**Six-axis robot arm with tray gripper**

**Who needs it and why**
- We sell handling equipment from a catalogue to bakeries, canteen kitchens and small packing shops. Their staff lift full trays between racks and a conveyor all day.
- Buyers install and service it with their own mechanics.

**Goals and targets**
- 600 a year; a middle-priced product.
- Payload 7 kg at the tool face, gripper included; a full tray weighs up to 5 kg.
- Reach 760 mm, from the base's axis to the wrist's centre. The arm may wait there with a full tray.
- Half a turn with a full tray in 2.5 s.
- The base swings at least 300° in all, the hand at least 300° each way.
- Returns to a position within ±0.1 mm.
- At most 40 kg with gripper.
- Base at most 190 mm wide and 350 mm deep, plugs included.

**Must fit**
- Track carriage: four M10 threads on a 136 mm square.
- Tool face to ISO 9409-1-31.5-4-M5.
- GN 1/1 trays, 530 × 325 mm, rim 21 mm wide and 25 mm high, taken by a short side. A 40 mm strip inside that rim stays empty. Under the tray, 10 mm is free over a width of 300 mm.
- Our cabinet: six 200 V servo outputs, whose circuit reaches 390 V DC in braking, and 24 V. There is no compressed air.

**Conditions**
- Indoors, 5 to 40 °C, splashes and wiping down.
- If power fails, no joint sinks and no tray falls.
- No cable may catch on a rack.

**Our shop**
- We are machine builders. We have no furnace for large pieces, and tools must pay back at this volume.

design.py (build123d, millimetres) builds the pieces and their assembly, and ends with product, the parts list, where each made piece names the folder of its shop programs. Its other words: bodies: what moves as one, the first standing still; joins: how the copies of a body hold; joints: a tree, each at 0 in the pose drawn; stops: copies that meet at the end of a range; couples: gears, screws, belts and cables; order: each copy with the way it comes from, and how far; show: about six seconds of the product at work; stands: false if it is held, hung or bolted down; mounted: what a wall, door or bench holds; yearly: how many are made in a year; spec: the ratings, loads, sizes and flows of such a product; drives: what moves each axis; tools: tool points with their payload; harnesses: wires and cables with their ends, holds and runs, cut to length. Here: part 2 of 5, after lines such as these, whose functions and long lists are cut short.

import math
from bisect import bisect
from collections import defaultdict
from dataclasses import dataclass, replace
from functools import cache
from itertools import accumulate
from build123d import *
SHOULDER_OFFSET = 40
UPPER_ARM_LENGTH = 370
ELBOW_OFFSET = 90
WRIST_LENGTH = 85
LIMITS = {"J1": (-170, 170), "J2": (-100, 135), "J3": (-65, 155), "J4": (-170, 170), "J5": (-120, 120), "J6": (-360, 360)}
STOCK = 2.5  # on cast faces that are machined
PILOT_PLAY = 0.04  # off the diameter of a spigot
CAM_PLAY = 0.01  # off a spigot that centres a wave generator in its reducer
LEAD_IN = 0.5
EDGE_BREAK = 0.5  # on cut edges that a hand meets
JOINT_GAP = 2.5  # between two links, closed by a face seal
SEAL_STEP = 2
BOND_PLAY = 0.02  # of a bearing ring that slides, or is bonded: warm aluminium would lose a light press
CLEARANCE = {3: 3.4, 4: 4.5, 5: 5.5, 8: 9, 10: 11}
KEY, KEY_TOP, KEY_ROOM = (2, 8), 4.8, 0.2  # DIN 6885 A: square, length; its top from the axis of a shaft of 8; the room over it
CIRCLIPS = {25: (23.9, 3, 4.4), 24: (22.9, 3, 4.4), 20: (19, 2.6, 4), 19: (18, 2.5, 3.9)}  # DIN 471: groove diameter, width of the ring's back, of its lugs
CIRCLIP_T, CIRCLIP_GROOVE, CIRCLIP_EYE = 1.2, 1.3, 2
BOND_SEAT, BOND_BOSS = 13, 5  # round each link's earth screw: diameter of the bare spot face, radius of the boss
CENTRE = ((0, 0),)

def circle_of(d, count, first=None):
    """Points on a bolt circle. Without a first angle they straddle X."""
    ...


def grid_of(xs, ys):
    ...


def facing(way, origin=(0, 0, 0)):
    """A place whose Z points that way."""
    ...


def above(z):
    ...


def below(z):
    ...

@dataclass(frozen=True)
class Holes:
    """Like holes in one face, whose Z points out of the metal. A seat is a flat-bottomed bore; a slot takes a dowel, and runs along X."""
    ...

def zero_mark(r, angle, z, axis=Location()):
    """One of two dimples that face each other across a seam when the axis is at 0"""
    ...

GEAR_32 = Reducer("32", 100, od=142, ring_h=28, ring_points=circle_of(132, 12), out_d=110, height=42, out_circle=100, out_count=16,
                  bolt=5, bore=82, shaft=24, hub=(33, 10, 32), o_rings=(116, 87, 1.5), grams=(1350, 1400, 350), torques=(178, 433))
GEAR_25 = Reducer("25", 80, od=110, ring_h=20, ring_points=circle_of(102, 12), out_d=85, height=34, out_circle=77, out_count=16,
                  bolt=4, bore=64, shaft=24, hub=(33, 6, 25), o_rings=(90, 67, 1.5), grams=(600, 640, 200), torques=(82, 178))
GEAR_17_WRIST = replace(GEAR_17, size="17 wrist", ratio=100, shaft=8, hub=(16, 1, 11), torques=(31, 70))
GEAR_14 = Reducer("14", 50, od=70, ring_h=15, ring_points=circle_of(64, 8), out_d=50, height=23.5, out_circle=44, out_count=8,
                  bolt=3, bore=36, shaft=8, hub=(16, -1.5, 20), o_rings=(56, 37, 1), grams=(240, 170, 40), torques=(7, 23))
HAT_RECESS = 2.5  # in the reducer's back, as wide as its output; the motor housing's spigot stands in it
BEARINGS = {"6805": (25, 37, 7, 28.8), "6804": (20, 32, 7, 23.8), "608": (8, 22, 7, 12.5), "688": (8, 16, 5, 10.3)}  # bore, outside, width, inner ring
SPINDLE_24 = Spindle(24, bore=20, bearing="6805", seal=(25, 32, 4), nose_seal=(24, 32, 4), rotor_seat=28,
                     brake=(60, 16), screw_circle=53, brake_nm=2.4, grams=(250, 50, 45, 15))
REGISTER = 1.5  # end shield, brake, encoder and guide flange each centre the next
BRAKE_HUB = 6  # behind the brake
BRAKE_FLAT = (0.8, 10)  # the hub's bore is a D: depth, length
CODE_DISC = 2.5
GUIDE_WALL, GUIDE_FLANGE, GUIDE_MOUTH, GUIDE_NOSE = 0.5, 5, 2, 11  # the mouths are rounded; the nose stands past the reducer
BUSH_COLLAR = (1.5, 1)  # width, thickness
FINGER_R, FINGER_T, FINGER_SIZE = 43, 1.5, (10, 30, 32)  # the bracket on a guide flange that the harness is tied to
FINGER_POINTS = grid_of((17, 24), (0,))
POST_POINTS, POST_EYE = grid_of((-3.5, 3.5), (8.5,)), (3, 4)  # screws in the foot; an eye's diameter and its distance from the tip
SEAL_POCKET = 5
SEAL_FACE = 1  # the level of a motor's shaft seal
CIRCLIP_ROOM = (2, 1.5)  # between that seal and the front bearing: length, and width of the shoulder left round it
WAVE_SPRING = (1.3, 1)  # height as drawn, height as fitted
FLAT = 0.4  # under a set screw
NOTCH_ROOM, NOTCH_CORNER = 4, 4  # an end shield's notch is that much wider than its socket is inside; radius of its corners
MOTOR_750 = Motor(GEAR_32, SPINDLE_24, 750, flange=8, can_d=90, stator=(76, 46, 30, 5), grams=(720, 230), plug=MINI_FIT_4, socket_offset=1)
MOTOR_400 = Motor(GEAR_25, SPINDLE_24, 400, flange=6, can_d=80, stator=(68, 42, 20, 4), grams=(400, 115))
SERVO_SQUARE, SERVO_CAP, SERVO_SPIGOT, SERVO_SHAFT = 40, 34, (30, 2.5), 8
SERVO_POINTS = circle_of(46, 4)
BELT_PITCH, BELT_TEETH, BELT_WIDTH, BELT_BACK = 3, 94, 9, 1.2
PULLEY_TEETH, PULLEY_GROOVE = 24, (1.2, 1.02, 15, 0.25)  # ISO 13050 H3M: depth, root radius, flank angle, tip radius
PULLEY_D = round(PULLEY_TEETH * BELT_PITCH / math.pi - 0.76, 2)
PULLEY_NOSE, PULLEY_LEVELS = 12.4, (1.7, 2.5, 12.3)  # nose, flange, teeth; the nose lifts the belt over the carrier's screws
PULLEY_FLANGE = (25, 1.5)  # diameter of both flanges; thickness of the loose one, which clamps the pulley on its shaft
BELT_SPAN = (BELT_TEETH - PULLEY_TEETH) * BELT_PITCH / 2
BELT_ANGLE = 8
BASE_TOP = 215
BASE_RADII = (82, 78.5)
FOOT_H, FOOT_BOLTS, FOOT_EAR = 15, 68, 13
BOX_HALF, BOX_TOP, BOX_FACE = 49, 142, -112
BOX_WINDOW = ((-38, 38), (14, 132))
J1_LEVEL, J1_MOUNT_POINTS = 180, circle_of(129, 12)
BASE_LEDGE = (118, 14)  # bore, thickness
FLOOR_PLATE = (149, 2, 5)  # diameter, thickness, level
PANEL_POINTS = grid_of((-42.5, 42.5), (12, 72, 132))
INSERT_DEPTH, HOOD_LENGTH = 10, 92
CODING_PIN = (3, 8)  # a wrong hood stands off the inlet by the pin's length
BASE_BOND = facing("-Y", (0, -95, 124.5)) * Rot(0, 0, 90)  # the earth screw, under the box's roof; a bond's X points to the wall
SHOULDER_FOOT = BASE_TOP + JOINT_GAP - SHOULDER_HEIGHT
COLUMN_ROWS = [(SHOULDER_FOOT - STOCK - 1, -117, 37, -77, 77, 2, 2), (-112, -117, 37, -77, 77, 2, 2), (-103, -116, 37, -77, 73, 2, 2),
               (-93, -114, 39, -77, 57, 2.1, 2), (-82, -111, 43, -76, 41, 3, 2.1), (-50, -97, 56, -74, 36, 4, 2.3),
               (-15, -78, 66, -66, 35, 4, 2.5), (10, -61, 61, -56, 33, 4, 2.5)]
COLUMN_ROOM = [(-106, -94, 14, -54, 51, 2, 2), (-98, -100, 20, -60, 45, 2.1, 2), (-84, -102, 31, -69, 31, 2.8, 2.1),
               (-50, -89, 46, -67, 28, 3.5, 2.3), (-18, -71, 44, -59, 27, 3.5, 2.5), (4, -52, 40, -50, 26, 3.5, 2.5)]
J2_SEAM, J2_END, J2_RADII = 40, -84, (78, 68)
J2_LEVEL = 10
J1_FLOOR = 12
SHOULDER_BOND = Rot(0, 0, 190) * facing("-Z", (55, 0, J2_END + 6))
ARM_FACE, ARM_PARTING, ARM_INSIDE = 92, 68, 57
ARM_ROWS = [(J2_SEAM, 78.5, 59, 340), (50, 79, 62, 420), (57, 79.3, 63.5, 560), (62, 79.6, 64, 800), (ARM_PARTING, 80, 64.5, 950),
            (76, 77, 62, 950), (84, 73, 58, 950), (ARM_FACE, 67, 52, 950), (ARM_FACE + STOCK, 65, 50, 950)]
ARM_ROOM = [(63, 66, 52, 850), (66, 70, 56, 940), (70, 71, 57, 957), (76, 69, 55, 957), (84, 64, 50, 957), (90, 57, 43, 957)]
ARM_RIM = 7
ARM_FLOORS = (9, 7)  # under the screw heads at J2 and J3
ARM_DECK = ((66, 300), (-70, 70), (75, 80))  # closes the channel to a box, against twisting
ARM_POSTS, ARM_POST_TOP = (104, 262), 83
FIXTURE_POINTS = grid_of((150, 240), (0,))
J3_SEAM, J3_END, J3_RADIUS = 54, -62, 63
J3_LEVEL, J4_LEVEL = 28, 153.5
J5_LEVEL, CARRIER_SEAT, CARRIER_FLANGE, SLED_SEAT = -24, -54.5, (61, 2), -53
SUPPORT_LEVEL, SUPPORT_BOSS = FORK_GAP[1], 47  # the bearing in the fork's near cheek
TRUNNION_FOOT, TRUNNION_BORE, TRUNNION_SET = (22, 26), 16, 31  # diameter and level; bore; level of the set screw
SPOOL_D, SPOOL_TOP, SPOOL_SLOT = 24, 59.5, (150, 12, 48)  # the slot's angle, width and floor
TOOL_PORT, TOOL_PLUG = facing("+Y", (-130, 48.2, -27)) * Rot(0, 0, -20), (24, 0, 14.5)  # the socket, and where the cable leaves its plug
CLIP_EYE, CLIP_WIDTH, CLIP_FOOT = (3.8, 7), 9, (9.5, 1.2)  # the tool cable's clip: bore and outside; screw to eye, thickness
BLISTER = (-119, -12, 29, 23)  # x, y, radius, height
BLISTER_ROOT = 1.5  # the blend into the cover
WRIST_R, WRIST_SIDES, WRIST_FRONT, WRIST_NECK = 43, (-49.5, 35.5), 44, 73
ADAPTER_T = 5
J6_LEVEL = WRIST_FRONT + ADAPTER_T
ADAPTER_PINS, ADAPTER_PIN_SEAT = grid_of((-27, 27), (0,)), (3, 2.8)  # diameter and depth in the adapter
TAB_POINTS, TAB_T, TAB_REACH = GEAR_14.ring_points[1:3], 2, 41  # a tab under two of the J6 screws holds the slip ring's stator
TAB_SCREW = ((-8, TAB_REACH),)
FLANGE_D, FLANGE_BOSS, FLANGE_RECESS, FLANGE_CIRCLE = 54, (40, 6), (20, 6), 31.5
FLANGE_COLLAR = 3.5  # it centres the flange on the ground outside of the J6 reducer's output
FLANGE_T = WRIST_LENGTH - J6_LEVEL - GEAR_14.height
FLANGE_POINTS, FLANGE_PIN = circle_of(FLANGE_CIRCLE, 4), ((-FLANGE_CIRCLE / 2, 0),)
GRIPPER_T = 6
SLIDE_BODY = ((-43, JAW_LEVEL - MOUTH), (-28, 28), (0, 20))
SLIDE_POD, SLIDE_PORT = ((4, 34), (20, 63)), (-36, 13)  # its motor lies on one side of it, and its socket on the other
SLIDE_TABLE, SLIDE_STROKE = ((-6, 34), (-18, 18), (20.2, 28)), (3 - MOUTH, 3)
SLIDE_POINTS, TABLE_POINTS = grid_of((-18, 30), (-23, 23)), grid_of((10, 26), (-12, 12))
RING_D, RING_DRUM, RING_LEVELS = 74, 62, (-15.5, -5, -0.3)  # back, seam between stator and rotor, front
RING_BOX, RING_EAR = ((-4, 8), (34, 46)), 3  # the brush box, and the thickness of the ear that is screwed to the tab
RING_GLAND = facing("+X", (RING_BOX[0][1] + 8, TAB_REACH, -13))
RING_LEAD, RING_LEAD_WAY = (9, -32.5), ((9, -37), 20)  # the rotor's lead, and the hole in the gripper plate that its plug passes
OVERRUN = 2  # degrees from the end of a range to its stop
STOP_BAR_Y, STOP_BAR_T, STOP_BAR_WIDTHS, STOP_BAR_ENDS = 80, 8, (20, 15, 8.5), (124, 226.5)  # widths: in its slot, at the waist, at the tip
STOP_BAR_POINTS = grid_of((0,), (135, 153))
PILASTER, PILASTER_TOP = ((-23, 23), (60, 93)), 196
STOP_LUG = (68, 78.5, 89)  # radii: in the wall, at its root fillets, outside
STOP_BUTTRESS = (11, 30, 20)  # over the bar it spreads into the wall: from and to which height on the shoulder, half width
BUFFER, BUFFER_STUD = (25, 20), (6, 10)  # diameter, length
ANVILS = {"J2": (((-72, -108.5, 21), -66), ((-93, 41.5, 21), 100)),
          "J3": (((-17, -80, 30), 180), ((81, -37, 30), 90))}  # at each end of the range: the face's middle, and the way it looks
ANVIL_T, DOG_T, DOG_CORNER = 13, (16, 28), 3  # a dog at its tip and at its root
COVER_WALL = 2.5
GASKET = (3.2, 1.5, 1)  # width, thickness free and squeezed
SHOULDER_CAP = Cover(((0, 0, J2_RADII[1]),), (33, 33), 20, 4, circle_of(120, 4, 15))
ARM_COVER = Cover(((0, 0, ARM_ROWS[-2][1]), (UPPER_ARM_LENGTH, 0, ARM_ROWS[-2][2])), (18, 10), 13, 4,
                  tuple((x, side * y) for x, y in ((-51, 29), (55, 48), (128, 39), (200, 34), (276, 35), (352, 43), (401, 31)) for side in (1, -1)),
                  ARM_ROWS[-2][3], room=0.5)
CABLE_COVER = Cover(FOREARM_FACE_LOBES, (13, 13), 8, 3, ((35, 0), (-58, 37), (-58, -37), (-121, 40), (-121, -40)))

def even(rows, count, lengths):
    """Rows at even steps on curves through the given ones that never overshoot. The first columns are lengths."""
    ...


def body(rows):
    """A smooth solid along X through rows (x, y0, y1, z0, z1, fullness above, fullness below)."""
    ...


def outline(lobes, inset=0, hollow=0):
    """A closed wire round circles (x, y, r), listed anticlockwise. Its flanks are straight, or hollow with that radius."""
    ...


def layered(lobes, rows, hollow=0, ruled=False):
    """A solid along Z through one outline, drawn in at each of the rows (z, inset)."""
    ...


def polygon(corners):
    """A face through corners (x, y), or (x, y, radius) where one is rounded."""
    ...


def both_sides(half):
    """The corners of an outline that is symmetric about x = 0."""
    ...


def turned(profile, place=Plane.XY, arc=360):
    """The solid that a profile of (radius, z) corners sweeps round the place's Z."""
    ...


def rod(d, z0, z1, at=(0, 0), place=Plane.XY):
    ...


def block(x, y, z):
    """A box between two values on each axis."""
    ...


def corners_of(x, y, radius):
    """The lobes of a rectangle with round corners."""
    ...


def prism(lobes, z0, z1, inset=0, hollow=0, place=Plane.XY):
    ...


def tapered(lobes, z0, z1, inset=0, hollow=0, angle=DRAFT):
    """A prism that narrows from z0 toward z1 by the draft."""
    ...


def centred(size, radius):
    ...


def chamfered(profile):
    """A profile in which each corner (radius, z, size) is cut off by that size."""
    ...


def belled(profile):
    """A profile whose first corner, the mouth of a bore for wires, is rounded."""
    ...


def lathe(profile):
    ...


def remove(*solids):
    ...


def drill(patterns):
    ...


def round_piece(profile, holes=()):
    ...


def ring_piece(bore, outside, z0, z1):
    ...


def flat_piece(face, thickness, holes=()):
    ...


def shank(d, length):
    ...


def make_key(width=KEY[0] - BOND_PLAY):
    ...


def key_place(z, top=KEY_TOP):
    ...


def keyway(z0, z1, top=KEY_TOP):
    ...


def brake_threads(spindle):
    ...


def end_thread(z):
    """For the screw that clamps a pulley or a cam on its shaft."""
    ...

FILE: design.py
def make_belt():
    """Its teeth are drawn on the free runs only"""
    r = PULLEY_D / 2
    with BuildPart() as belt:
        with BuildSketch():
            with Locations((-BELT_SPAN / 2, 0)):
                SlotCenterToCenter(BELT_SPAN, 2 * (r + BELT_BACK))
                SlotCenterToCenter(BELT_SPAN, 2 * r, mode=Mode.SUBTRACT)
                with GridLocations(BELT_PITCH, 2 * (r - 0.3), int(BELT_SPAN / BELT_PITCH) - 3, 2):
                    Circle(0.85)
        extrude(amount=BELT_WIDTH)
    return belt.part


def make_inlet(inlet):
    """Panel housing of a heavy-duty connector, with its insert, its coding pin and its locking levers."""
    flange, (_, length, height) = inlet.flange[2], inlet.body
    with BuildPart() as housing:
        add([prism(centred(inlet.flange, 4), 0, flange), prism(centred(inlet.body, 5), flange, height, 1),
             prism(centred(inlet.cutout, 2.5), -INSERT_DEPTH, 0, 0.5), rod(CODING_PIN[0], height, height + CODING_PIN[1], inlet.coding)])
        for side in (1, -1):
            for inner, z in ((-2, (-9, -5)), (0.7, (-5, 14)), (0, (11, 14))):  # pivot, lever, hook
                add(Pos(0, 0, height) * block((-4, 4), (side * (length / 2 + inner), side * (length / 2 + 2)), z))
        drill([Holes("screws", "drill", above(flange), inlet.points, CLEARANCE[inlet.screw], flange, through=True)])
    return housing.part


def make_hood(inlet):
    (width, length, foot), top = inlet.body, HOOD_LENGTH - 20
    with BuildPart() as hood:
        add(Solid.make_loft([Pos(0, 0, z) * outline(centred(size, r)) for z, size, r in
                             ((foot, (width, length), 4), (top - 22, (width, length - 2), 5), (top, (width - 1, 44), 8))], ruled=True))
        add(block((-3, 3), (-length / 2 - 0.6, length / 2 + 0.6), (foot + 7, foot + 11)))  # the pegs that the levers hook over
        with BuildSketch(Plane.XY.offset(top)):
            RegularPolygon(12, 6, major_radius=False, rotation=30)
        extrude(amount=11)
        lathe([(0, top + 11), (11, top + 11), (10, HOOD_LENGTH, 3), (0, HOOD_LENGTH)])
        remove(rod(CODING_PIN[0] + 0.4, foot, foot + CODING_PIN[1] + 1, inlet.coding))
    return hood.part


M8_COUPLING = (3, 9)  # the thread M8 x 1 to IEC 61076-2-104, from a socket's foot


def m8_socket():
    floor, mouth = M8_COUPLING
    return [(5.2, 0), (5.2, mouth), (4, mouth), (4, floor - 1), (0, floor - 1), (0, 0)]


def make_tool_socket():
    with BuildPart() as port:
        with BuildSketch():
            RegularPolygon(7, 6, major_radius=False)
            Circle(5, mode=Mode.SUBTRACT)
        extrude(amount=4)
        lathe(m8_socket())
        add(rod(12, -7, 0))
    return port.part


def make_tool_plug(male):
    floor, mouth = M8_COUPLING
    coupling = [(0, floor), (4, floor), (4, mouth), (5.2, mouth)] if male else [(0, mouth + 0.5), (4, mouth + 0.5), (4, floor), (5.2, floor)]
    with BuildPart() as plug:
        lathe([*coupling, (5.2, 20, 2), (0, 20)])
        add(turned([(0, 0), (4.2, 0), (4.2, 14), (3.4, TOOL_PLUG[0]), (0, TOOL_PLUG[0])], facing("+X", (0, 0, TOOL_PLUG[2]))))
    return plug.part


def make_buffer():
    (d, length), (thread, reach) = BUFFER, BUFFER_STUD
    return round_piece([*shank(thread, reach), (thread / 2, 0), (d / 2, 0), (d / 2, length, 3), (0, length)])


CLIP_AXIS = facing("+X", (0, CLIP_FOOT[0], CLIP_EYE[1] / 2 - 0.2))


def make_cable_clip():
    (bore, outside), (reach, t), half = CLIP_EYE, CLIP_FOOT, CLIP_WIDTH / 2
    with BuildPart() as clip:
        add([rod(CLIP_WIDTH, 0, t), block((-half, half), (0, reach), (0, t)), rod(outside, -half, half, place=CLIP_AXIS)])
        remove(rod(CLEARANCE[4], 0, t), rod(bore, -half, half, place=CLIP_AXIS))
    return clip.part


RING_FOOT = J6_LEVEL + GEAR_14.ring_h + TAB_T - WRIST_LENGTH
RING_THREADS = [Holes("set screw", "tap", Rot(0, 0, angle) * facing("+X", (RING_D / 2, 0, -2.7)), CENTRE, 3, (RING_D - FLANGE_BOSS[0]) / 2 + 0.5, through=True)
                for angle in (90, 180)]


def ring_race(gap):
    """Between the slip ring's drum and its stator. Bearing, tracks and brushes are drawn as one ridge"""
    r, (back, seam, _) = RING_DRUM / 2 + gap, RING_LEVELS
    return [(r, back), (r, back + 1), (r + 1.2, back + 2.2), (r, back + 3.4), (r, seam - gap)]


def make_slip_ring_rotor():
    (back, seam, front), (boss, high), recess = RING_LEVELS, FLANGE_BOSS, FLANGE_D / 2 + 0.5
    with BuildPart() as rotor:
        lathe(chamfered([(boss / 2, front), (boss / 2, -high, 0.8), (recess, -high), (recess, back), *ring_race(0), (RING_D / 2, seam), (RING_D / 2, front, 0.5)]))
        add(rod(6, front, front + 2, RING_LEAD))
        drill(RING_THREADS)
    return rotor.part


def make_slip_ring_stator():
    race, ((x, y),) = ring_race(0.25), TAB_SCREW
    top = race[-1][1]
    with BuildPart() as stator:
        lathe(chamfered([*race, (RING_D / 2, top), (RING_D / 2, RING_LEVELS[0], 1)]))
        add([prism(corners_of(*RING_BOX, 2), RING_FOOT, top), prism(corners_of((x - 3.5, 0), (y - 3.5, y + 3.5), 2), RING_FOOT, RING_FOOT + RING_EAR)])
        add(turned([(0, -9), (4, -9), (2.8, 0), (0, 0)], RING_GLAND))
        remove(rod(CLEARANCE[3], RING_FOOT, RING_FOOT + RING_EAR, (x, y)))
    return stator.part


GRIPPER_PORT = facing("-Y", (SLIDE_PORT[0], SLIDE_BODY[1][0] + 2, SLIDE_PORT[1]))  # on the slide
SLIDE_HOLES = [Holes("screws", "drill", above(SLIDE_BODY[2][1]), SLIDE_POINTS, CLEARANCE[4], SLIDE_BODY[2][1], through=True),
               Holes("heads", "seat", above(SLIDE_BODY[2][1]), SLIDE_POINTS, 7.6, 6)]
RAM_THREADS = Holes("clamp bar", "tap", above(SLIDE_TABLE[2][1]), TABLE_POINTS, 4, SLIDE_TABLE[2][1] - SLIDE_TABLE[2][0], through=True)


def slide_way(x, play):
    return [block(x, (-4 - play, 4 + play), (14, SLIDE_TABLE[2][0])), block(x, (-8 - play, 8 + play), (10 - play, 15 + play))]


def make_gripper_slide():
    x, y, z = SLIDE_BODY
    with BuildPart() as slide:
        add([prism(corners_of(x, y, 2), *z), prism(corners_of(*SLIDE_POD, 4), *z)])
        add([rod(10.4, -1, M8_COUPLING[0], place=GRIPPER_PORT), rod(8, *M8_COUPLING, place=GRIPPER_PORT)])
        remove(*slide_way((SLIDE_TABLE[0][0] + SLIDE_STROKE[0], x[1]), 0.05))
        drill(SLIDE_HOLES)
    return slide.part


def make_gripper_ram():
    with BuildPart() as ram:
        add([block(*SLIDE_TABLE), *slide_way(SLIDE_TABLE[0], 0)])
        drill([RAM_THREADS])
    return ram.part


# ---------------------------------------------------------------- Turned pieces of the drives


def shield_points(motor):
    return circle_of((motor.stator[0] + motor.can_d) / 2, 4)


def motor_housing_profile(motor, collar=0):
    """Its spigot centres it in the reducer, and its flange is free in the casting. At J1 a collar centres the reducer on it,
    and inside the circular spline its face rises to the shaft seal."""
    gear, seal, seat, stator = motor.gear, motor.spindle.seal[1] / 2, (motor.bearing[1] + BOND_PLAY) / 2, motor.stator[0] / 2
    r, can, wall = (gear.od - (0.12 if collar else 0.6)) / 2, motor.can_d / 2, motor.coil[0] - 1
    room, back = motor.bearing[1] / 2 - CIRCLIP_ROOM[1], CIRCLIP_ROOM[0] - motor.front
    if collar:
        front = [(seal, SEAL_FACE, LEAD_IN), (seal + 2, SEAL_FACE), (gear.bore / 2 - 1, 0), (gear.out_d / 2, 0), (gear.out_d / 2, collar, LEAD_IN)]
    else:
        spigot, top = (gear.out_d - CAM_PLAY) / 2, HAT_RECESS - 0.5
        front = [(seal, top, LEAD_IN), (spigot, top, 0.3), (spigot, 0)]
    return chamfered([*front, (r, collar, 0.3), (r, -motor.flange, LEAD_IN), (can, -motor.flange),
                      (can, -motor.rim, 0.3), (stator, -motor.rim, 0.3), (stator, -motor.stack[0]), (stator - 1.5, -motor.stack[0]),
                      (stator - 1.5, -wall), (seat, -wall, LEAD_IN), (seat, -motor.front), (room, -motor.front), (room, back), (seal, back)])


def shield_threads(motor):
    return Holes("end shield screws", "tap", below(-motor.rim), shield_points(motor), 3, 7.5)


def motor_housing_holes(motor):
    return [Holes("ring bolts", "drill", above(0), motor.gear.ring_points, CLEARANCE[motor.gear.bolt], motor.flange, through=True), shield_threads(motor)]


def make_motor_housing(motor):
    return round_piece(motor_housing_profile(motor), motor_housing_holes(motor))


# The J1 reducer is turned over: its circular spline stands in the collar of this housing.
BASE_MOTOR_HOLES = [Holes("mounting bolts", "drill", above(-MOTOR_750.flange / 2), J1_MOUNT_POINTS, CLEARANCE[5], MOTOR_750.flange / 2, through=True),
                    Holes("bolt heads", "seat", above(GEAR_32.pilot), J1_MOUNT_POINTS, 9, GEAR_32.pilot + MOTOR_750.flange / 2),
                    Holes("spline bolts", "drill", above(0), GEAR_32.out_points, CLEARANCE[GEAR_32.bolt], MOTOR_750.flange, through=True),
                    GEAR_32.dowel_slot("dowel", above(0)),
                    shield_threads(MOTOR_750)]


def base_motor_housing_profile():
    return motor_housing_profile(MOTOR_750, GEAR_32.pilot)


def make_base_motor_housing():
    return round_piece(base_motor_housing_profile(), BASE_MOTOR_HOLES)


def end_shield_profile(motor):
    lip, seat, spigot, r = motor.bearing[1] / 2 - 2.5, (motor.bearing[1] + BOND_PLAY) / 2, (motor.stator[0] - PILOT_PLAY) / 2, motor.can_d / 2
    inner, floor = 2 - motor.rim, -motor.coil[1] - motor.bearing[2] - WAVE_SPRING[1]  # the rear bearing floats on a wave spring
    back, brake = -motor.shield - REGISTER, motor.spindle.brake[0] / 2
    return chamfered([(lip, floor), (seat, floor), (seat, inner, LEAD_IN), (spigot, inner, 0.4), (spigot, -motor.rim),
                      (r, -motor.rim), (r, back, 0.3), (brake, back, 0.3), (brake, -motor.shield), (lip, -motor.shield, 0.3)])


def end_shield_holes(motor):
    back, plate = below(-motor.shield - REGISTER), motor.shield - motor.rim
    earth = circle_of((motor.stator[0] + motor.can_d) / 2 - 1, 1, -motor.earth_angle)
    return [Holes("screws", "drill", back, shield_points(motor), CLEARANCE[3], plate + REGISTER, through=True),
            Holes("earth screw", "tap", back, earth, 3, plate + REGISTER, through=True),
            Holes("brake screws", "tap", below(-motor.shield), circle_of(motor.spindle.screw_circle, 3, 0), 3, plate + 2, through=True)]


def lead_notch(motor):
    """The notch for the stator's socket: radius of its floor, and width."""
    return motor.stator[0] / 2 - 7, round(motor.plug.socket[1] + NOTCH_ROOM)


def make_end_shield(motor):
    start, width = lead_notch(motor)
    with BuildPart() as shield:
        lathe(end_shield_profile(motor))
        with BuildSketch(Plane.XY.offset(-motor.shield - REGISTER)):
            with Locations(Rot(0, 0, motor.socket_angle) * Pos(start, 0)):
                RectangleRounded(30, width, NOTCH_CORNER, align=(Align.MIN, Align.CENTER))
        extrude(amount=12, mode=Mode.SUBTRACT)
        drill(end_shield_holes(motor))
    return shield.part


def rotor_shaft_profile(motor):
    spindle, (c0, c1), s0 = motor.spindle, motor.coil, motor.stack[0]
    bore, land, journal, seat = spindle.bore / 2, (spindle.land - BOND_PLAY) / 2, (motor.bearing[0] + 0.01) / 2, (spindle.rotor_seat - PILOT_PLAY) / 2
    nose, tail, cam, hub = motor.gear.height + 4.5, -motor.brake - BRAKE_HUB - CODE_DISC, motor.gear.hub[1], -motor.shield - 0.5
    collar = spindle.rotor_seat / 2 + 1.5
    return chamfered([(bore, nose), (land, nose, LEAD_IN), (land, cam), (journal, cam, 0.2), (journal, -c0), (seat, -c0), (seat, -c0 - 1.5),
                      (collar, -c0 - 1.5), (collar, -s0), (seat, -s0), (seat, -c1, 0.3), (journal, -c1), (journal, hub, 0.2), (land, hub),
                      (land, tail, 0.3), (bore, tail)])


def brake_flat(motor):
    """In the brake's hub: depth, from, to."""
    hub = -motor.brake - BRAKE_HUB
    return BRAKE_FLAT[0], hub - CODE_DISC - 0.5, hub + BRAKE_FLAT[1] + 0.5


def circlip_groove(gear):
    """Just ahead of the cam's hub: diameter, from, to."""
    start = gear.hub[2] + 0.1
    return CIRCLIPS[gear.shaft][0], start, start + CIRCLIP_GROOVE


def bearing_groove(motor):
    """Just ahead of the front bearing, which takes the cam's thrust both ways: diameter, from, to."""
    return CIRCLIPS[motor.bearing[0]][0], -motor.front, CIRCLIP_GROOVE - motor.front


def flats(d, cuts):
    remove(*(block((d / 2 - depth, d), (-d, d), ends) for depth, *ends in cuts))


def make_rotor_shaft(motor):
    gear = motor.gear
    key, grooves = make_key(KEY[0]), [ring_piece(floor, gear.hub[0], *walls) for floor, *walls in (circlip_groove(gear), bearing_groove(motor))]
    with BuildPart() as shaft:
        lathe(rotor_shaft_profile(motor))
        flats(motor.spindle.land, [brake_flat(motor)])
        remove(key_place(gear.key_level, gear.key_top) * key, *grooves)
    return shaft.part


def guide_tube_ends(motor):
    return -motor.back - GUIDE_FLANGE / 2, motor.gear.height + GUIDE_NOSE


def make_guide_tube(motor):
    return ring_piece(motor.spindle.tube - 2 * GUIDE_WALL, motor.spindle.tube, *guide_tube_ends(motor))


def guide_flange_profile(spindle):
    """It lies on the encoder's back, at z = 0."""
    bore, seat, spigot, r = spindle.tube / 2 - GUIDE_WALL, spindle.tube / 2 + 0.05, (spindle.land - PILOT_PLAY) / 2, spindle.brake[0] / 2 - 0.5
    return belled(chamfered([(bore, -GUIDE_FLANGE), (r, -GUIDE_FLANGE, 1), (r, 0, 0.3), (spigot, 0), (spigot, REGISTER, 0.3),
                             (seat, REGISTER, 0.3), (seat, -GUIDE_FLANGE / 2), (bore, -GUIDE_FLANGE / 2)]))


def post_place(spindle):
    """On the back of a guide flange, between two of its screws. The bundle that is tied to it runs clear of the mouth."""
    return Rot(0, 0, 30) * Pos(0, spindle.tube / 2 - FINGER_T)


def guide_flange_holes(spindle):
    screws = Holes("screws", "drill", below(-GUIDE_FLANGE), brake_threads(spindle).points, CLEARANCE[3], GUIDE_FLANGE, through=True)
    finger = Holes("tie finger", "tap", below(-GUIDE_FLANGE), FINGER_POINTS, 3, GUIDE_FLANGE, through=True)
    post = Holes("tie post", "tap", below(-GUIDE_FLANGE) * post_place(spindle), POST_POINTS, 3, GUIDE_FLANGE, through=True)
    return [screws, post, finger] if spindle is SPINDLE_24 else [screws, post]


def make_guide_flange(spindle):
    return round_piece(guide_flange_profile(spindle), guide_flange_holes(spindle))


def guide_bush_profile(spindle):
    """It turns with the driven link round the tube's nose. The shaft seal lies on its collar, at z = 0."""
    bore, seat, r = spindle.tube / 2 - GUIDE_WALL - 0.15, spindle.tube / 2 + 0.15, spindle.cable_way / 2 + 0.04
    (collar, t), nose = BUSH_COLLAR, GUIDE_NOSE - SEAL_POCKET + 0.5
    return belled(chamfered([(bore, nose + 3), (r, nose + 3, LEAD_IN), (r, t), (r + collar - 0.2, t), (r + collar - 0.2, 0, 0.2),
                             (seat, 0, 1), (seat, nose), (bore, nose)]))


def make_guide_bush(spindle):
    return round_piece(guide_bush_profile(spindle))


# The J5 input is drawn in its reducer's frame. A bonded 608 takes the belt's pull; a 688 inside the cam floats on a wave spring.
J5_DRIVE = below(J5_LEVEL) * Rot(0, 0, -BELT_ANGLE)
CARRIER_TOP = J5_LEVEL - CARRIER_SEAT + CARRIER_FLANGE[1]
INPUT_BEARINGS = {"688": GEAR_17_WRIST.hub[2] + 3, "608": CARRIER_TOP - BEARINGS["608"][2]}
CARRIER_HOLES = [Holes("spline bolts", "drill", above(CARRIER_TOP), GEAR_17_WRIST.out_points, CLEARANCE[3], CARRIER_FLANGE[1], through=True)]


def bearing_carrier_profile():
    """Its spigot ends inside the fork's cheek, whose bore is cut in one holding with the reducer's recess."""
    pilot, under, inner, r = (GEAR_17_WRIST.bore - CAM_PLAY) / 2, CARRIER_TOP - CARRIER_FLANGE[1], GEAR_17_WRIST.height + 0.2, CARRIER_FLANGE[0] / 2
    small, large = ((BEARINGS[size][1] + BOND_PLAY) / 2 for size in INPUT_BEARINGS)
    floor, ledge = INPUT_BEARINGS["688"] - WAVE_SPRING[1], INPUT_BEARINGS["608"]
    return chamfered([(5.5, floor), (small, floor), (small, ledge, 1), (large, ledge), (large, CARRIER_TOP, 0.3), (r, CARRIER_TOP, 0.3), (r, under),
                      (pilot, under), (pilot, inner, 0.4), (13.5, inner), (13.5, floor - 1.2, 0.3), (5.5, floor - 1.2)])


def make_bearing_carrier():
    return round_piece(bearing_carrier_profile(), CARRIER_HOLES)


PULLEY_SHAFT_END = CARRIER_TOP + PULLEY_LEVELS[2] - 0.3
PULLEY_SHAFT_KEYS = (GEAR_17_WRIST.key_level, (CARRIER_TOP + PULLEY_SHAFT_END) / 2)


def pulley_shaft_profile():
    start, end, r = GEAR_17_WRIST.hub[1], PULLEY_SHAFT_END, (GEAR_17_WRIST.shaft - BOND_PLAY) / 2
    low, high = INPUT_BEARINGS["688"] + BEARINGS["688"][2], INPUT_BEARINGS["608"]
    return chamfered([(0, end), (r, end, 0.3), (r, high), (5, high), (5, low), (r, low), (r, start, 0.3), (0, start)])


def make_pulley_shaft():
    key = make_key(KEY[0])
    with BuildPart() as shaft:
        lathe(pulley_shaft_profile())
        remove(*(key_place(z) * key for z in PULLEY_SHAFT_KEYS))
        drill([end_thread(PULLEY_SHAFT_END)])
    return shaft.part


def pulley_profile():
    (nose, flange, top), bore, r, rim = PULLEY_LEVELS, SERVO_SHAFT / 2, PULLEY_D / 2, PULLEY_FLANGE[0] / 2
    return chamfered([(bore, top), (r, top), (r, flange), (rim, flange), (rim, nose), (PULLEY_NOSE / 2, nose), (PULLEY_NOSE / 2, 0), (bore, 0)])


def pulley_teeth():
    """The toothed outline; one groove lies on +X."""
    depth, root, flank, tip = PULLEY_GROOVE
    apex, mouth = PULLEY_D / 2 - depth + root - root / math.sin(math.radians(flank)), PULLEY_D / 2 + 0.2
    half = (mouth - apex) * math.tan(math.radians(flank))
    with BuildSketch() as teeth:
        Circle(PULLEY_D / 2)
        with PolarLocations(0, PULLEY_TEETH):
            add(polygon([(apex, 0, root), (mouth, -half), (mouth, half)]), mode=Mode.SUBTRACT)
        fillet([corner for corner in teeth.vertices() if math.hypot(corner.X, corner.Y) > PULLEY_D / 2 - 0.01], tip)
    return teeth.sketch.face()


def make_pulley():
    grooves = Face(Wire.make_circle(PULLEY_D / 2)) - pulley_teeth()
    with BuildPart() as pulley:
        lathe(pulley_profile())
        with BuildSketch(Plane.XY.offset(PULLEY_LEVELS[1])):
            add(grooves)
        extrude(amount=PULLEY_LEVELS[2], mode=Mode.SUBTRACT)
        remove(keyway(0, PULLEY_LEVELS[2]))
    return pulley.part


# The trunnion turns with the wrist. The J6 leads come up its bore, leave by the slot, and are tied to its spool through the two holes.
TRUNNION = Rot(0, 0, 90)
TRUNNION_FLAT = (FLAT, TRUNNION_SET - 2, TRUNNION_SET + 2)
TRUNNION_HOLES = [Holes("tie", "drill", Rot(0, 0, angle) * facing("+X", (SPOOL_D / 2, 0, SPOOL_TOP - 8)), CENTRE, 3.5, (SPOOL_D - TRUNNION_BORE) / 2 + 0.5, through=True)
                  for angle in (0, SPOOL_SLOT[0] + 70)]


def trunnion_profile():
    (d, foot), bore, journal, spool = TRUNNION_FOOT, TRUNNION_BORE / 2, (BEARINGS["6805"][0] + 0.01) / 2, SPOOL_D / 2
    r, collar = (d - BOND_PLAY) / 2, SUPPORT_LEVEL + BEARINGS["6805"][2]
    return belled(chamfered([(bore, SPOOL_TOP), (spool, SPOOL_TOP, 1), (spool, collar + 1.5), (journal + 1.5, collar + 1.5, 0.5), (journal + 1.5, collar),
                             (journal, collar), (journal, WRIST_SIDES[1], 0.3), (r, WRIST_SIDES[1]), (r, foot, LEAD_IN), (bore, foot, 1)]))


def make_trunnion():
    angle, width, floor = SPOOL_SLOT
    with BuildPart() as trunnion:
        lathe(trunnion_profile())
        remove(Rot(0, 0, angle) * block((0, SPOOL_D), (-width / 2, width / 2), (floor, SPOOL_TOP)))
        flats(TRUNNION_FOOT[0], [TRUNNION_FLAT])
        drill(TRUNNION_HOLES)
    return trunnion.part

ADAPTER_HOLES = [Holes("ring bolts", "drill", above(0), GEAR_14.ring_points, CLEARANCE[3], ADAPTER_T, through=True),
                 Holes("motor screws", "drill", above(0), SERVO_POINTS, CLEARANCE[3], ADAPTER_T, through=True, lead=1.66),
                 Holes("first dowel", "ream", below(-ADAPTER_T), ADAPTER_PINS[:1], *ADAPTER_PIN_SEAT),
                 Holes("second dowel", "slot", below(-ADAPTER_T), ADAPTER_PINS[1:], *ADAPTER_PIN_SEAT)]


def motor_adapter_profile():
    r, pilot, bore, (spigot, depth) = WRIST_NECK / 2, GEAR_14.od / 2, GEAR_14.hub[0] / 2 + 1, SERVO_SPIGOT
    return chamfered([(bore, 0), (pilot, 0), (pilot, 2, 0.3), (r, 2, 0.5), (r, -ADAPTER_T, 0.3), (spigot / 2, -ADAPTER_T, 0.3),
                      (spigot / 2, depth + 0.5 - ADAPTER_T), (bore, depth + 0.5 - ADAPTER_T)])


ADAPTER_MARKS = [zero_mark(WRIST_NECK / 2, 0, -2)]


def make_motor_adapter():
    return round_piece(motor_adapter_profile(), ADAPTER_HOLES + ADAPTER_MARKS)


FLANGE_HOLES = [Holes("tool screws", "tap", above(0), FLANGE_POINTS, 5, 8),
                Holes("tool pin", "ream", above(0), FLANGE_PIN, 5, 7),
                Holes("output bolts", "drill", above(-FLANGE_BOSS[1]), GEAR_14.out_points, CLEARANCE[3], FLANGE_T - FLANGE_BOSS[1], through=True),
                Holes("bolt heads", "seat", above(0), GEAR_14.out_points, 6, FLANGE_BOSS[1] + 3.2),
                GEAR_14.dowel_slot("dowel", below(-FLANGE_T))]


def tool_flange_profile():
    (boss, high), (recess, deep), pilot = FLANGE_BOSS, FLANGE_RECESS, GEAR_14.out_d / 2
    back = -FLANGE_T - FLANGE_COLLAR
    return chamfered([(0, -deep), (recess / 2, -deep), (recess / 2, 0, LEAD_IN), (boss / 2, 0, LEAD_IN), (boss / 2, -high), (FLANGE_D / 2, -high, 0.5),
                      (FLANGE_D / 2, back, 0.3), (pilot, back, LEAD_IN), (pilot, -FLANGE_T), (0, -FLANGE_T)])


FLANGE_MARKS = [zero_mark(FLANGE_D / 2, 0, -9.3)]


def make_tool_flange():
    return round_piece(tool_flange_profile(), FLANGE_HOLES + FLANGE_MARKS)


def centring_bush_profile():
    r = FLANGE_RECESS[0] / 2
    return chamfered([(6, GRIPPER_T, 0.3), (r + 0.03, GRIPPER_T, LEAD_IN), (r + 0.03, 0.5), (r - 0.02, 0), (r - 0.02, -5, LEAD_IN), (6, -5, 0.3)])


def make_centring_bush():
    return round_piece(centring_bush_profile())


# ---------------------------------------------------------------- Covers, gaskets and seals

BOSS_FLOOR = 2  # under a cover screw's head, from the rim


@cache
def screw_points(cover, outward=0):
    line = outline(cover.lobes, cover.boss[0] - outward, cover.hollow)
    return tuple((round(p.X, 1), round(p.Y, 1)) for p in (line.closest_points(Vector(near))[0] for near in cover.near))


def cover_threads(cover, face):
    return Holes("cover screws", "tap", face, screw_points(cover), cover.screw, 2 * cover.screw + 0.5)


def dome(cover, wall=0.0):
    """A cover's outer body, or the room under a wall of that thickness."""
    first, last = cover.heights
    if len(cover.lobes) == 1:
        r, start = cover.lobes[0][2] - wall, -0.5 if wall else 0
        return turned([(0, start), (r - 0.05 * start, start), (r - 0.05 * (first - wall), first - wall, cover.edge - wall), (0, first - wall)])
    wires = []
    for angle in range(0, 85, 14):
        rise = math.sin(math.radians(angle)) / math.sin(math.radians(84))
        tilt = math.degrees(math.atan((first - last) * rise / cover.lobes[-1][0]))
        inset = wall + (cover.edge - wall) * (1 - math.cos(math.radians(angle))) + 0.06 * first * rise
        level = (first - wall) * rise - (0.5 * (1 - rise) if wall else 0)
        wires.append(Pos(0, 0, level) * Rot(0, tilt, 0) * outline(cover.lobes, inset, cover.hollow))
    return Solid.make_loft(wires)


def blister(wall=0.0):
    """The round swelling over the back of the J5 motor."""
    x, y, r, height = BLISTER
    return turned([(0, 1), (r - wall, 1), (r - 5 - 0.8 * wall, height - wall, 8 - wall), (0, height - wall)], Pos(x, y))


def cover_body(cover, wall=0.0):
    if cover is not CABLE_COVER:
        return dome(cover, wall)
    with BuildPart() as swollen:
        add(dome(cover, wall))
        add(blister(wall))
        fillet(swollen.edges(Select.NEW), BLISTER_ROOT + wall)
    return swollen.part.solid()


def cover_height(cover):
    return BLISTER[3] if cover is CABLE_COVER else cover.heights[0]


def cover_wells(cover):
    well, hole, top = cover.boss[2] / 2, (CLEARANCE[cover.screw] + cover.room) / 2, cover_height(cover) + 1
    shape = [(0, -GASKET[2]), (hole, -GASKET[2]), (hole + 0.05, BOSS_FLOOR), (well, BOSS_FLOOR), (well + 0.02 * top, top), (0, top)]
    return [turned(shape, Pos(p)) for p in screw_points(cover)]


@cache
def cover_room(cover):
    """The hollow of a cover, round its screw bosses."""
    r, top = cover.boss[2] / 2 + 1.8, cover_height(cover) + 1
    return cover_body(cover, COVER_WALL).cut(*(turned([(0, -1), (r, -1), (r + 0.02 * top, top), (0, top)], Pos(p)) for p in screw_points(cover)))


def cover_feet(cover):
    r = cover.boss[1] / 2
    return [turned([(0, -GASKET[2]), (r - 0.05, -GASKET[2]), (r + 0.05, GASKET[2]), (0, GASKET[2])], Pos(p)) for p in screw_points(cover)]


def make_cover(cover):
    with BuildPart() as shell:
        add(cover_body(cover))
        remove(cover_room(cover))
        add(cover_feet(cover))
        remove(*cover_wells(cover))
    return shell.part


def gasket_blank(cover):
    return Face(outline(cover.lobes, 0, cover.hollow), [outline(cover.lobes, GASKET[0], cover.hollow)])


def make_gasket(cover):
    return flat_piece(gasket_blank(cover), GASKET[1])


def seal_spigot(gear):
    return gear.od + (5 if gear.bolt > 3 else 3)


def face_seal_walls(gear):
    """Inside and outside of the ring that is bonded round a joint's bore. The next link bends its lip back by 0.6"""
    r, top = (seal_spigot(gear) + PILOT_PLAY) / 2, SEAL_STEP + JOINT_GAP + 0.6
    return [(r, 0), (r, SEAL_STEP), (r + 1.2, top)], [(r + 1.5, 0), (r + 1.6, SEAL_STEP), (r + 2.1, top)]


def make_face_seal(gear):
    inside, outside = face_seal_walls(gear)
    return round_piece([*outside, *inside[::-1]])


# ---------------------------------------------------------------- Cast links
# Each has a skin with its machining stock, a core, and the holes that are machined in it. The foundry delivers them treated to T6.

CLOCK = {"J1": 225, "J2": 210, "J3": -60, "J4": 210}  # each drive's X about its axis
J1_DRIVE = above(J1_LEVEL) * Rot(0, 0, CLOCK["J1"])  # in the base
J2_DRIVE = above(J2_LEVEL) * Rot(0, 0, CLOCK["J2"])  # in the shoulder
J3_DRIVE = above(J3_LEVEL) * Rot(0, 0, CLOCK["J3"])  # in the elbow
J4_AXIS = facing("+X", (0, -ELBOW_OFFSET, 0))
J4_DRIVE = J4_AXIS * Pos(0, 0, J4_LEVEL) * Rot(0, 0, CLOCK["J4"])
J6_DRIVE = facing("+X", (J6_LEVEL, 0, 0))  # in the wrist
J1_OVER = below(GEAR_32.height)  # the J1 reducer is turned over: its ring carries the shoulder


def named(*patterns):
    return {holes.name: holes for holes in patterns}


def drive_seat(joint, motor, drive, mouth, ledge, thread, points=None):
    """The bore in which a drive sits, the ledge that it is bolted to, and the opening for its motor."""
    gear, seat = motor.gear, drive * Pos(0, 0, -motor.flange)
    return (Holes(f"{joint} bore", "seat", drive * Pos(0, 0, mouth), CENTRE, gear.od, mouth + motor.flange, lead=LEAD_IN if mouth else 0),
            Holes(f"{joint} ledge", "seat", seat, CENTRE, *ledge),
            Holes(f"{joint} bolts", "tap", seat, points or gear.ring_points, gear.bolt, thread))


def shaft_way(joint, spindle, face, wall):
    """Where a hollow shaft ends in the driven link."""
    return (Holes(f"{joint} cable way", "drill", face, CENTRE, spindle.cable_way, wall, through=True),
            Holes(f"{joint} shaft seal", "seat", face, CENTRE, spindle.nose_seal[1], SEAL_POCKET, lead=LEAD_IN),
            Holes(f"{joint} bush collar", "seat", face * Pos(0, 0, -SEAL_POCKET), CENTRE, spindle.cable_way + 2 * BUSH_COLLAR[0], BUSH_COLLAR[1]))


def output_seat(joint, motor, face, pilot, wall):
    """Where a link sits on a reducer's output."""
    gear = motor.gear
    return (Holes(f"{joint} pilot", "seat", face * Pos(0, 0, pilot), CENTRE, gear.out_d, pilot, lead=LEAD_IN),
            *shaft_way(joint, motor.spindle, face, wall),
            Holes(f"{joint} bolts", "drill", face, gear.out_points, CLEARANCE[gear.bolt], wall, through=True),
            gear.dowel_slot(f"{joint} dowel", face))


def seal_step(gear, face, width=10):
    r = seal_spigot(gear) / 2
    return turned([(r, 1), (r, -SEAL_STEP), (r + width, -SEAL_STEP), (r + width, 1)], face)


def face_off(*faces):
    for face in faces:
        remove(face * block((-500, 500), (-500, 500), (0, 30)))


def face_at(part, place):
    """Of the flat faces in the plane of that place, the nearest."""
    plane = Plane(place)
    level = part.faces().filter_by(plane).filter_by(lambda face: plane.contains(face.center(), 0.01))
    return level.sort_by_distance(place.position)[0]


def draft_off(face, stock=STOCK, angle=1):
    """Leans an upright face back both ways from the parting."""
    back = stock - 100 * math.tan(math.radians(angle))
    wedge = polygon([(0, stock), (100, back), (100, stock + 5), (-100, stock + 5), (-100, back)])
    extrude(face * (Plane.YZ * wedge), 100, both=True, mode=Mode.SUBTRACT)


def lugs(cover, face, depth, outward=2.5):
    """Metal round the threads of a cover's screws."""
    r = cover.screw + 1 + outward
    return [turned([(0, STOCK), (r, STOCK), (r, -depth, 2), (0, -depth)], face * Pos(p)) for p in screw_points(cover, outward)]


def bond_holes(place, name="earth", depth=7):
    """A link's earth screw, on a spot face that is masked against the powder."""
    return Holes(f"{name} seat", "seat", place * above(2), CENTRE, BOND_SEAT, 2), Holes(f"{name} screw", "tap", place, CENTRE, 3, depth)


def bond_boss(place):
    """It stands out from the wall that lies toward its X."""
    return prism(corners_of((-BOND_BOSS, 14), (-BOND_BOSS, BOND_BOSS), BOND_BOSS - 0.5), -11, 1.5, place=place)


def anvil_places(joint):
    return [Pos(at) * Rot(0, 0, angle) for at, angle in ANVILS[joint]]


def anvils(joint):
    """Thick, flat places in the wall, drafted both ways from the parting."""
    half = BUFFER[0] / 2 + 1
    face = corners_of((-ANVIL_T, 0), (-half, half), 3)
    return [place * layered(face, [(-place.position.Z - 14, 2.5), (-place.position.Z, -0.5), (half, 0.3)], ruled=True) for place in anvil_places(joint)]


BOX = facing("-Y", (0, BOX_FACE, 0))
STOP_SEAT = facing("+Y", (0, STOP_BAR_Y, 0)) * Rot(0, 0, 180)
STOP_SLOT = corners_of((-STOP_BAR_WIDTHS[0] / 2 - 0.15, STOP_BAR_WIDTHS[0] / 2 + 0.15), (STOP_BAR_ENDS[0] - 1, PILASTER_TOP + 10), 6.5)
BASE_HOLES = named(
    Holes("ring clearance", "seat", above(BASE_TOP), CENTRE, GEAR_32.od + 2, BASE_TOP - J1_LEVEL, lead=LEAD_IN),
    *drive_seat("J1", MOTOR_750, J1_DRIVE, 0, (BASE_LEDGE[0], BASE_LEDGE[1] + 4), 9.5, J1_MOUNT_POINTS),
    Holes("plate recess", "seat", below(0), CENTRE, FLOOR_PLATE[0] + 1, FLOOR_PLATE[2]),
    Holes("plate screws", "tap", below(FLOOR_PLATE[2]), circle_of(139, 6), 3, 6),
    Holes("foot bolts", "drill", below(0), grid_of((-FOOT_BOLTS, FOOT_BOLTS), (-FOOT_BOLTS, FOOT_BOLTS)), CLEARANCE[10], FOOT_H, through=True),
    Holes("foot pins", "ream", above(FOOT_H), grid_of((-74, 74), (52,)), 6, FOOT_H, through=True, lead=EDGE_BREAK),
    Holes("panel screws", "tap", BOX, PANEL_POINTS, 4, 7.5),
    *bond_holes(BASE_BOND),
    Holes("stop bar screws", "tap", STOP_SEAT, STOP_BAR_POINTS, 8, 15.5))
BASE_MARKS = [zero_mark(BASE_RADII[1], 0, BASE_TOP - 4)]


@cache
def base_skin():
    (low, high), ear = BASE_RADII, FOOT_BOLTS + FOOT_EAR
    with BuildPart() as box:
        add(tapered(corners_of((-BOX_HALF - 2.5, BOX_HALF + 2.5), (BOX_FACE - 6, -30), 5), -STOCK, BOX_TOP + 30, angle=1))
        extrude(Plane.YZ * polygon([(BOX_FACE - 10, BOX_TOP - 1), (-78, BOX_TOP + 3, 16), (-56, BOX_TOP + 31), (BOX_FACE - 10, BOX_TOP + 31)]),
                60, both=True, mode=Mode.SUBTRACT)
    with BuildPart() as skin:
        lathe([(0, -STOCK), (low + 3.3, -STOCK), (low + 3, FOOT_H - 1), (low, FOOT_H + 5, 8), (high - 0.05, BASE_TOP + STOCK), (0, BASE_TOP + STOCK)])
        add(layered(corners_of((-ear, ear), (-ear, ear), FOOT_EAR), [(-STOCK, -0.4), (FOOT_H - 1.5, 0), (FOOT_H, 1.5)], ruled=True))
        add(box.part)
        fillet([edge for edge in skin.edges(Select.NEW) if (edge @ 0.5).Z > FOOT_H + 1], 6)
        add(tapered(corners_of(*PILASTER, 8), -STOCK, PILASTER_TOP, angle=1))
    return skin.part


@cache
def base_core():
    seat, (low, high), top = J1_LEVEL - MOTOR_750.flange, BASE_RADII, BASE_TOP + STOCK
    ledge, bore = BASE_LEDGE[0] / 2 - STOCK, GEAR_32.od / 2 - STOCK
    with BuildPart() as core:
        lathe([(0, -25), (62, -25), (64, -STOCK), (64, FOOT_H + 1), (low - 7, FOOT_H + 12, 6), (high - 6, seat - BASE_LEDGE[1] - 10, 6),
               (ledge, seat - BASE_LEDGE[1]), (ledge, seat + STOCK), (bore, seat + STOCK, 2), (bore + 1, top), (bore - 1, top + 25), (0, top + 25)])
        add(prism(corners_of(*BOX_WINDOW, 6), -60, 0.1, place=BOX))
        add(prism(corners_of((-14, 14), (55, PILASTER[1][1] - 8), 4), FOOT_H + 8, STOP_BAR_ENDS[0] - 8))
        remove(prism(corners_of((-9, 9), (BASE_LEDGE[0] / 2 + 0.5, 90), 4), STOP_BAR_POINTS[0][1] - 9, seat - 5), bond_boss(BASE_BOND))
    return core.part


def make_base():
    with BuildPart() as base:
        add(base_skin())
        remove(base_core())
        face_off(below(0), above(BASE_TOP), BOX)
        chamfer([edge for place in (above(BASE_TOP), BOX) for edge in face_at(base.part, place).outer_wire().edges()], EDGE_BREAK)
        remove(prism(STOP_SLOT, 0, 15, place=STOP_SEAT))
        chamfer([edge for edge in base.edges(Select.NEW) if edge.bounding_box().min.Y > STOP_BAR_Y + STOP_BAR_T], EDGE_BREAK)
        drill([*BASE_HOLES.values(), *BASE_MARKS])
    return base.part


SKIRT = facing("-X", (SHOULDER_FOOT, -SHOULDER_OFFSET, 0))
J1_PILOT = J1_LEVEL + GEAR_32.height - BASE_TOP - JOINT_GAP
J1_FACE = SKIRT * Pos(0, 0, -J1_PILOT)
SHOULDER_HOLES = named(
    Holes("J1 pilot", "seat", SKIRT, CENTRE, GEAR_32.od, J1_PILOT, lead=LEAD_IN),
    *shaft_way("J1", SPINDLE_24, J1_FACE, J1_FLOOR + 1),
    Holes("J1 bolts", "tap", J1_FACE, GEAR_32.ring_points, GEAR_32.bolt, 13.3),
    *drive_seat("J2", MOTOR_750, J2_DRIVE, J2_SEAM - J2_LEVEL, (BASE_LEDGE[0], 20), 10.5),
    *bond_holes(SHOULDER_BOND),
    cover_threads(SHOULDER_CAP, below(J2_END)))
SHOULDER_MARKS = [zero_mark(COLUMN_ROWS[0][4], 90, -5.5, SKIRT), zero_mark(J2_RADII[0] - 1, -60, J2_SEAM - 5.5)]


def stop_lug():
    """Its flanks lie flat on the bar's tip when J1 has overrun. In its own frame X points up, and -Y away from J1."""
    (wall, root, outside), (low, high, half) = STOP_LUG, STOP_BUTTRESS
    lean, place = math.radians(180 - LIMITS["J1"][1] - OVERRUN), Pos(SHOULDER_FOOT, -SHOULDER_OFFSET)
    neck, tip = ((r * math.sin(lean) - STOP_BAR_WIDTHS[2] / 2) / math.cos(lean) for r in (root, outside))
    plans = [Plane((x, 0, 0), x_dir=(0, 0, 1), z_dir=(1, 0, 0))
             * polygon([*both_sides([(tip + flare / 2, outside, 1), (neck + flare, root, 3), (neck + flare + root - wall, wall)]), (0, outside + 0.3)])
             for x, flare in ((0, 0), (low - 2, 0), (low + 1, 3.5))]
    nose = Solid.make_loft([plan.outer_wire() for plan in plans], ruled=True)
    rows = [(-half, 1, root - 3.5), (-tip - 2, 0.3, outside + 0.6), (0, 0, outside + 1), (tip + 2, 0.3, outside + 0.6), (half, 1, root - 3.5)]
    buttress = Solid.make_loft([Pos(0, 0, z) * polygon([(low + draft, -r, 1), (low + 9 - draft, -r, 4), (high - draft, 18 - r), (low + draft, 18 - r)]).outer_wire()
                                for z, draft, r in rows], ruled=True)
    return [place * nose, place * buttress]


@cache
def shoulder_skin():
    ring, barrel = J2_RADII
    with BuildPart() as skin:
        lathe([(0, J2_END - STOCK), (barrel - 0.1, J2_END - STOCK), (barrel + 1.5, -48, 80), (ring - 0.3, -12, 60), (ring, 0),
               (ring - 1, J2_SEAM + STOCK), (0, J2_SEAM + STOCK)])
        add(body(COLUMN_ROWS))
        fillet(skin.edges(Select.NEW), 5)
        draft_off(SKIRT, STOCK + 0.4)
        add([*stop_lug(), *anvils("J2")])
    return skin.part


@cache
def shoulder_core():
    (ring, barrel), seat, top, end = J2_RADII, J2_LEVEL - MOTOR_750.flange, J2_SEAM + STOCK, J2_END - STOCK
    ledge, bore, under = BASE_LEDGE[0] / 2 - STOCK, GEAR_32.od / 2 - STOCK, seat - 15
    with BuildPart() as core:
        add(body(COLUMN_ROOM))
        remove(rod(2 * ring - 1, under, top))
        lathe([(0, end - 22), (barrel - 8, end - 22), (barrel - 6, end), (barrel - 4.5, -48), (ring - 10, under - 8, 4), (ledge, under - 1),
               (ledge, seat + STOCK), (bore, seat + STOCK, 2), (bore + 0.7, top), (bore - 1.5, top + 22), (0, top + 22)])
        remove(*lugs(SHOULDER_CAP, below(J2_END), 14), *anvils("J2"), bond_boss(SHOULDER_BOND))
    return core.part


def make_shoulder():
    with BuildPart() as shoulder:
        add(shoulder_skin())
        remove(shoulder_core())
        face_off(SKIRT, below(J2_END))
        remove(rod(seal_spigot(GEAR_32) + 2, J2_SEAM, J2_SEAM + 5), seal_step(GEAR_32, SKIRT, 20),
               turned([(seal_spigot(GEAR_32) / 2, 30), (seal_spigot(GEAR_32) / 2, -SEAL_STEP), (J2_RADII[0] + 3.5, -SEAL_STEP), (J2_RADII[0] + 3.5, 30)],
                      above(J2_SEAM)))
        drill([*SHOULDER_HOLES.values(), *SHOULDER_MARKS])
    return shoulder.part


ARM_HUBS = {"J2": facing("-Z", (0, 0, J2_LEVEL + GEAR_32.height)), "J3": facing("-Z", (UPPER_ARM_LENGTH, 0, J3_LEVEL + GEAR_25.height))}
# Each dog stands a buffer's length from its anvil when the joint has overrun; its X points into it.
DOGS = [Pos(x, 0) * Rot(0, 0, turn * (limit + math.copysign(OVERRUN, limit))) * anvil * Pos(BUFFER[1], 0)
        for joint, x, turn in (("J2", 0, -1), ("J3", UPPER_ARM_LENGTH, 1)) for limit, anvil in zip(LIMITS[joint], anvil_places(joint))]
DOG_FACE = BUFFER[0] / 2 + 1
DOG_TIPS, DOG_STEPS = ([place * below(z) for place in DOGS] for z in (-DOG_FACE, DOG_FACE))  # at the two ends of a buffer's seat
# The cone that breaks each hub's rim: radius on the face, depth, arc. At J3 the dogs stand before the rest of the rim
ARM_HUB_EDGES = {"J2": (ARM_ROWS[0][1] - 0.3, 2, 360), "J3": (J3_RADIUS - 0.65, 0.4, 240)}
ARM_RIMS = {"J2": below(J2_SEAM + JOINT_GAP), "J3": facing("-Z", (UPPER_ARM_LENGTH, 0, J3_SEAM + JOINT_GAP))}


def arm_hub(joint, motor, floor):
    """One end of the upper arm."""
    gear, face = motor.gear, ARM_HUBS[joint]
    return (*output_seat(joint, motor, face, min(gear.pilot, face.position.Z - ARM_RIMS[joint].position.Z), floor + 2),
            Holes(f"{joint} bolt heads", "seat", face * below(-floor - 3), gear.out_points, 2 * gear.bolt, 3))


TIE_POINTS, TIE_SEAT, TIE_T, TIE_REACH = grid_of((0,), (-9, 9)), (12, 30), 1.5, 14
ARM_TIES = (Pos(ARM_POSTS[0], 0, ARM_POST_TOP) * Rot(0, 0, 180), Pos(ARM_POSTS[1], 0, ARM_POST_TOP))
ARM_BONDS = (Pos(ARM_POSTS[0] + 10, 21, ARM_POST_TOP), Pos(ARM_POSTS[1] - 10, 21, ARM_POST_TOP))  # from the shoulder, and on to the elbow
ARM_PAD = facing("-X", (1.5 - ARM_ROWS[4][1], 0, ARM_PARTING))  # a flat where the gate is milled off
ARM_HOLES = named(
    Holes("J2 recess", "seat", ARM_RIMS["J2"], CENTRE, GEAR_32.od + 1, J2_LEVEL + GEAR_32.height - GEAR_32.pilot - J2_SEAM - JOINT_GAP),
    *arm_hub("J2", MOTOR_750, ARM_FLOORS[0]),
    *arm_hub("J3", MOTOR_400, ARM_FLOORS[1]),
    *(Holes(f"tie plate {k}", "tap", place, TIE_POINTS, 3, 6) for k, place in enumerate(ARM_TIES, 1)),
    *(holes for k, place in enumerate(ARM_BONDS, 1) for holes in bond_holes(place, f"earth {k}")),
    Holes("fixture holes", "tap", below(ARM_INSIDE), FIXTURE_POINTS, 6, ARM_ROOM[0][0] - ARM_INSIDE, through=True),  # plugged after machining
    Holes("fixture ways", "drill", above(ARM_DECK[2][1]), FIXTURE_POINTS, 12, ARM_DECK[2][1] - ARM_DECK[2][0], through=True),
    cover_threads(ARM_COVER, above(ARM_FACE)))
BUFFER_THREADS = [Holes("buffer", "tap", dog * facing("-X"), CENTRE, BUFFER_STUD[0], BUFFER_STUD[1] + 1.6, tip=0.3) for dog in DOGS]
ARM_MARKS = [zero_mark(ARM_ROWS[0][1] + 1, -60, J2_SEAM + JOINT_GAP + 2.5),
             zero_mark(ARM_ROWS[2][2], 30, J3_SEAM + JOINT_GAP + 3.5, Pos(UPPER_ARM_LENGTH, 0))]


def dog(place):
    (tip, root), top = DOG_T, ARM_ROOM[0][0] - place.position.Z
    return place * Solid.make_loft([Pos(0, 0, z) * outline(corners_of(x, (-half, half), DOG_CORNER))
                                    for z, x, half in ((-DOG_FACE, (-1.7, tip), DOG_FACE), (top, (-3, root), DOG_FACE + 1.5))], ruled=True)


def step_edge(part, place):
    """The free edge of the step that a buffer's seat leaves on its dog."""
    return face_at(part, place).edges().sort_by(place.x_axis)[0]


def arm_body(rows):
    return Solid.make_loft([Pos(0, 0, z) * outline(((0, 0, low), (UPPER_ARM_LENGTH, 0, high)), 0, flank) for z, low, high, flank in even(rows, 14, 3)])


@cache
def upper_arm_skin():
    hub = ARM_ROWS[0][1] + 0.8
    with BuildPart() as skin:
        add(arm_body(ARM_ROWS))
        remove(turned([(hub - 0.4, J2_SEAM - 5), (hub, J2_SEAM + 5), (hub + 12, ARM_INSIDE, 22), (500, ARM_INSIDE), (500, J2_SEAM - 5)]))
        chamfer(skin.edges(Select.NEW).group_by(Axis.Z, tol_digits=2)[-1], EDGE_BREAK)
        add(turned([(0, J3_SEAM), (J3_RADIUS - 0.5, J3_SEAM), (J3_RADIUS - 0.2, ARM_INSIDE + 2), (0, ARM_INSIDE + 2)], Pos(UPPER_ARM_LENGTH, 0)))
        add([dog(place) for place in DOGS])
        remove(turned([(0, J2_SEAM - 1), (GEAR_32.out_d / 2 - 2, J2_SEAM - 1), (GEAR_32.out_d / 2 - 3, J2_SEAM + 9.5, 3), (0, J2_SEAM + 9.5)]))
    return skin.part


@cache
def upper_arm_core():
    floor = ARM_ROOM[0][0]
    with BuildPart() as core:
        add(arm_body(ARM_ROOM))
        add(tapered(ARM_COVER.lobes, 80, ARM_FACE + 22, ARM_RIM - 0.3, ARM_COVER.hollow))
        remove(*lugs(ARM_COVER, above(ARM_FACE), 13))
        remove(turned([(0, floor - 2), (J3_RADIUS + 4, floor - 2), (J3_RADIUS - 3, J3_LEVEL + GEAR_25.height + ARM_FLOORS[1] + 2),
                       (0, J3_LEVEL + GEAR_25.height + ARM_FLOORS[1] + 2)], Pos(UPPER_ARM_LENGTH, 0)))
        remove(block(*ARM_DECK))
        for place in DOGS:  # a web ties each dog to the deck
            remove(prism(corners_of((0, DOG_T[1] - 4), (-4, 4), 3), floor - 2, ARM_DECK[2][0] + 1, place=Pos(0, 0, -place.position.Z) * place))
        for x in ARM_POSTS:
            remove(Pos(x, 0) * tapered(centred((11, 29), 5), floor - 2, ARM_POST_TOP + 2))
        remove(*(place * tapered(((0, 0, BOND_BOSS),), floor - 2 - ARM_POST_TOP, 2) for place in ARM_BONDS))
    return core.part
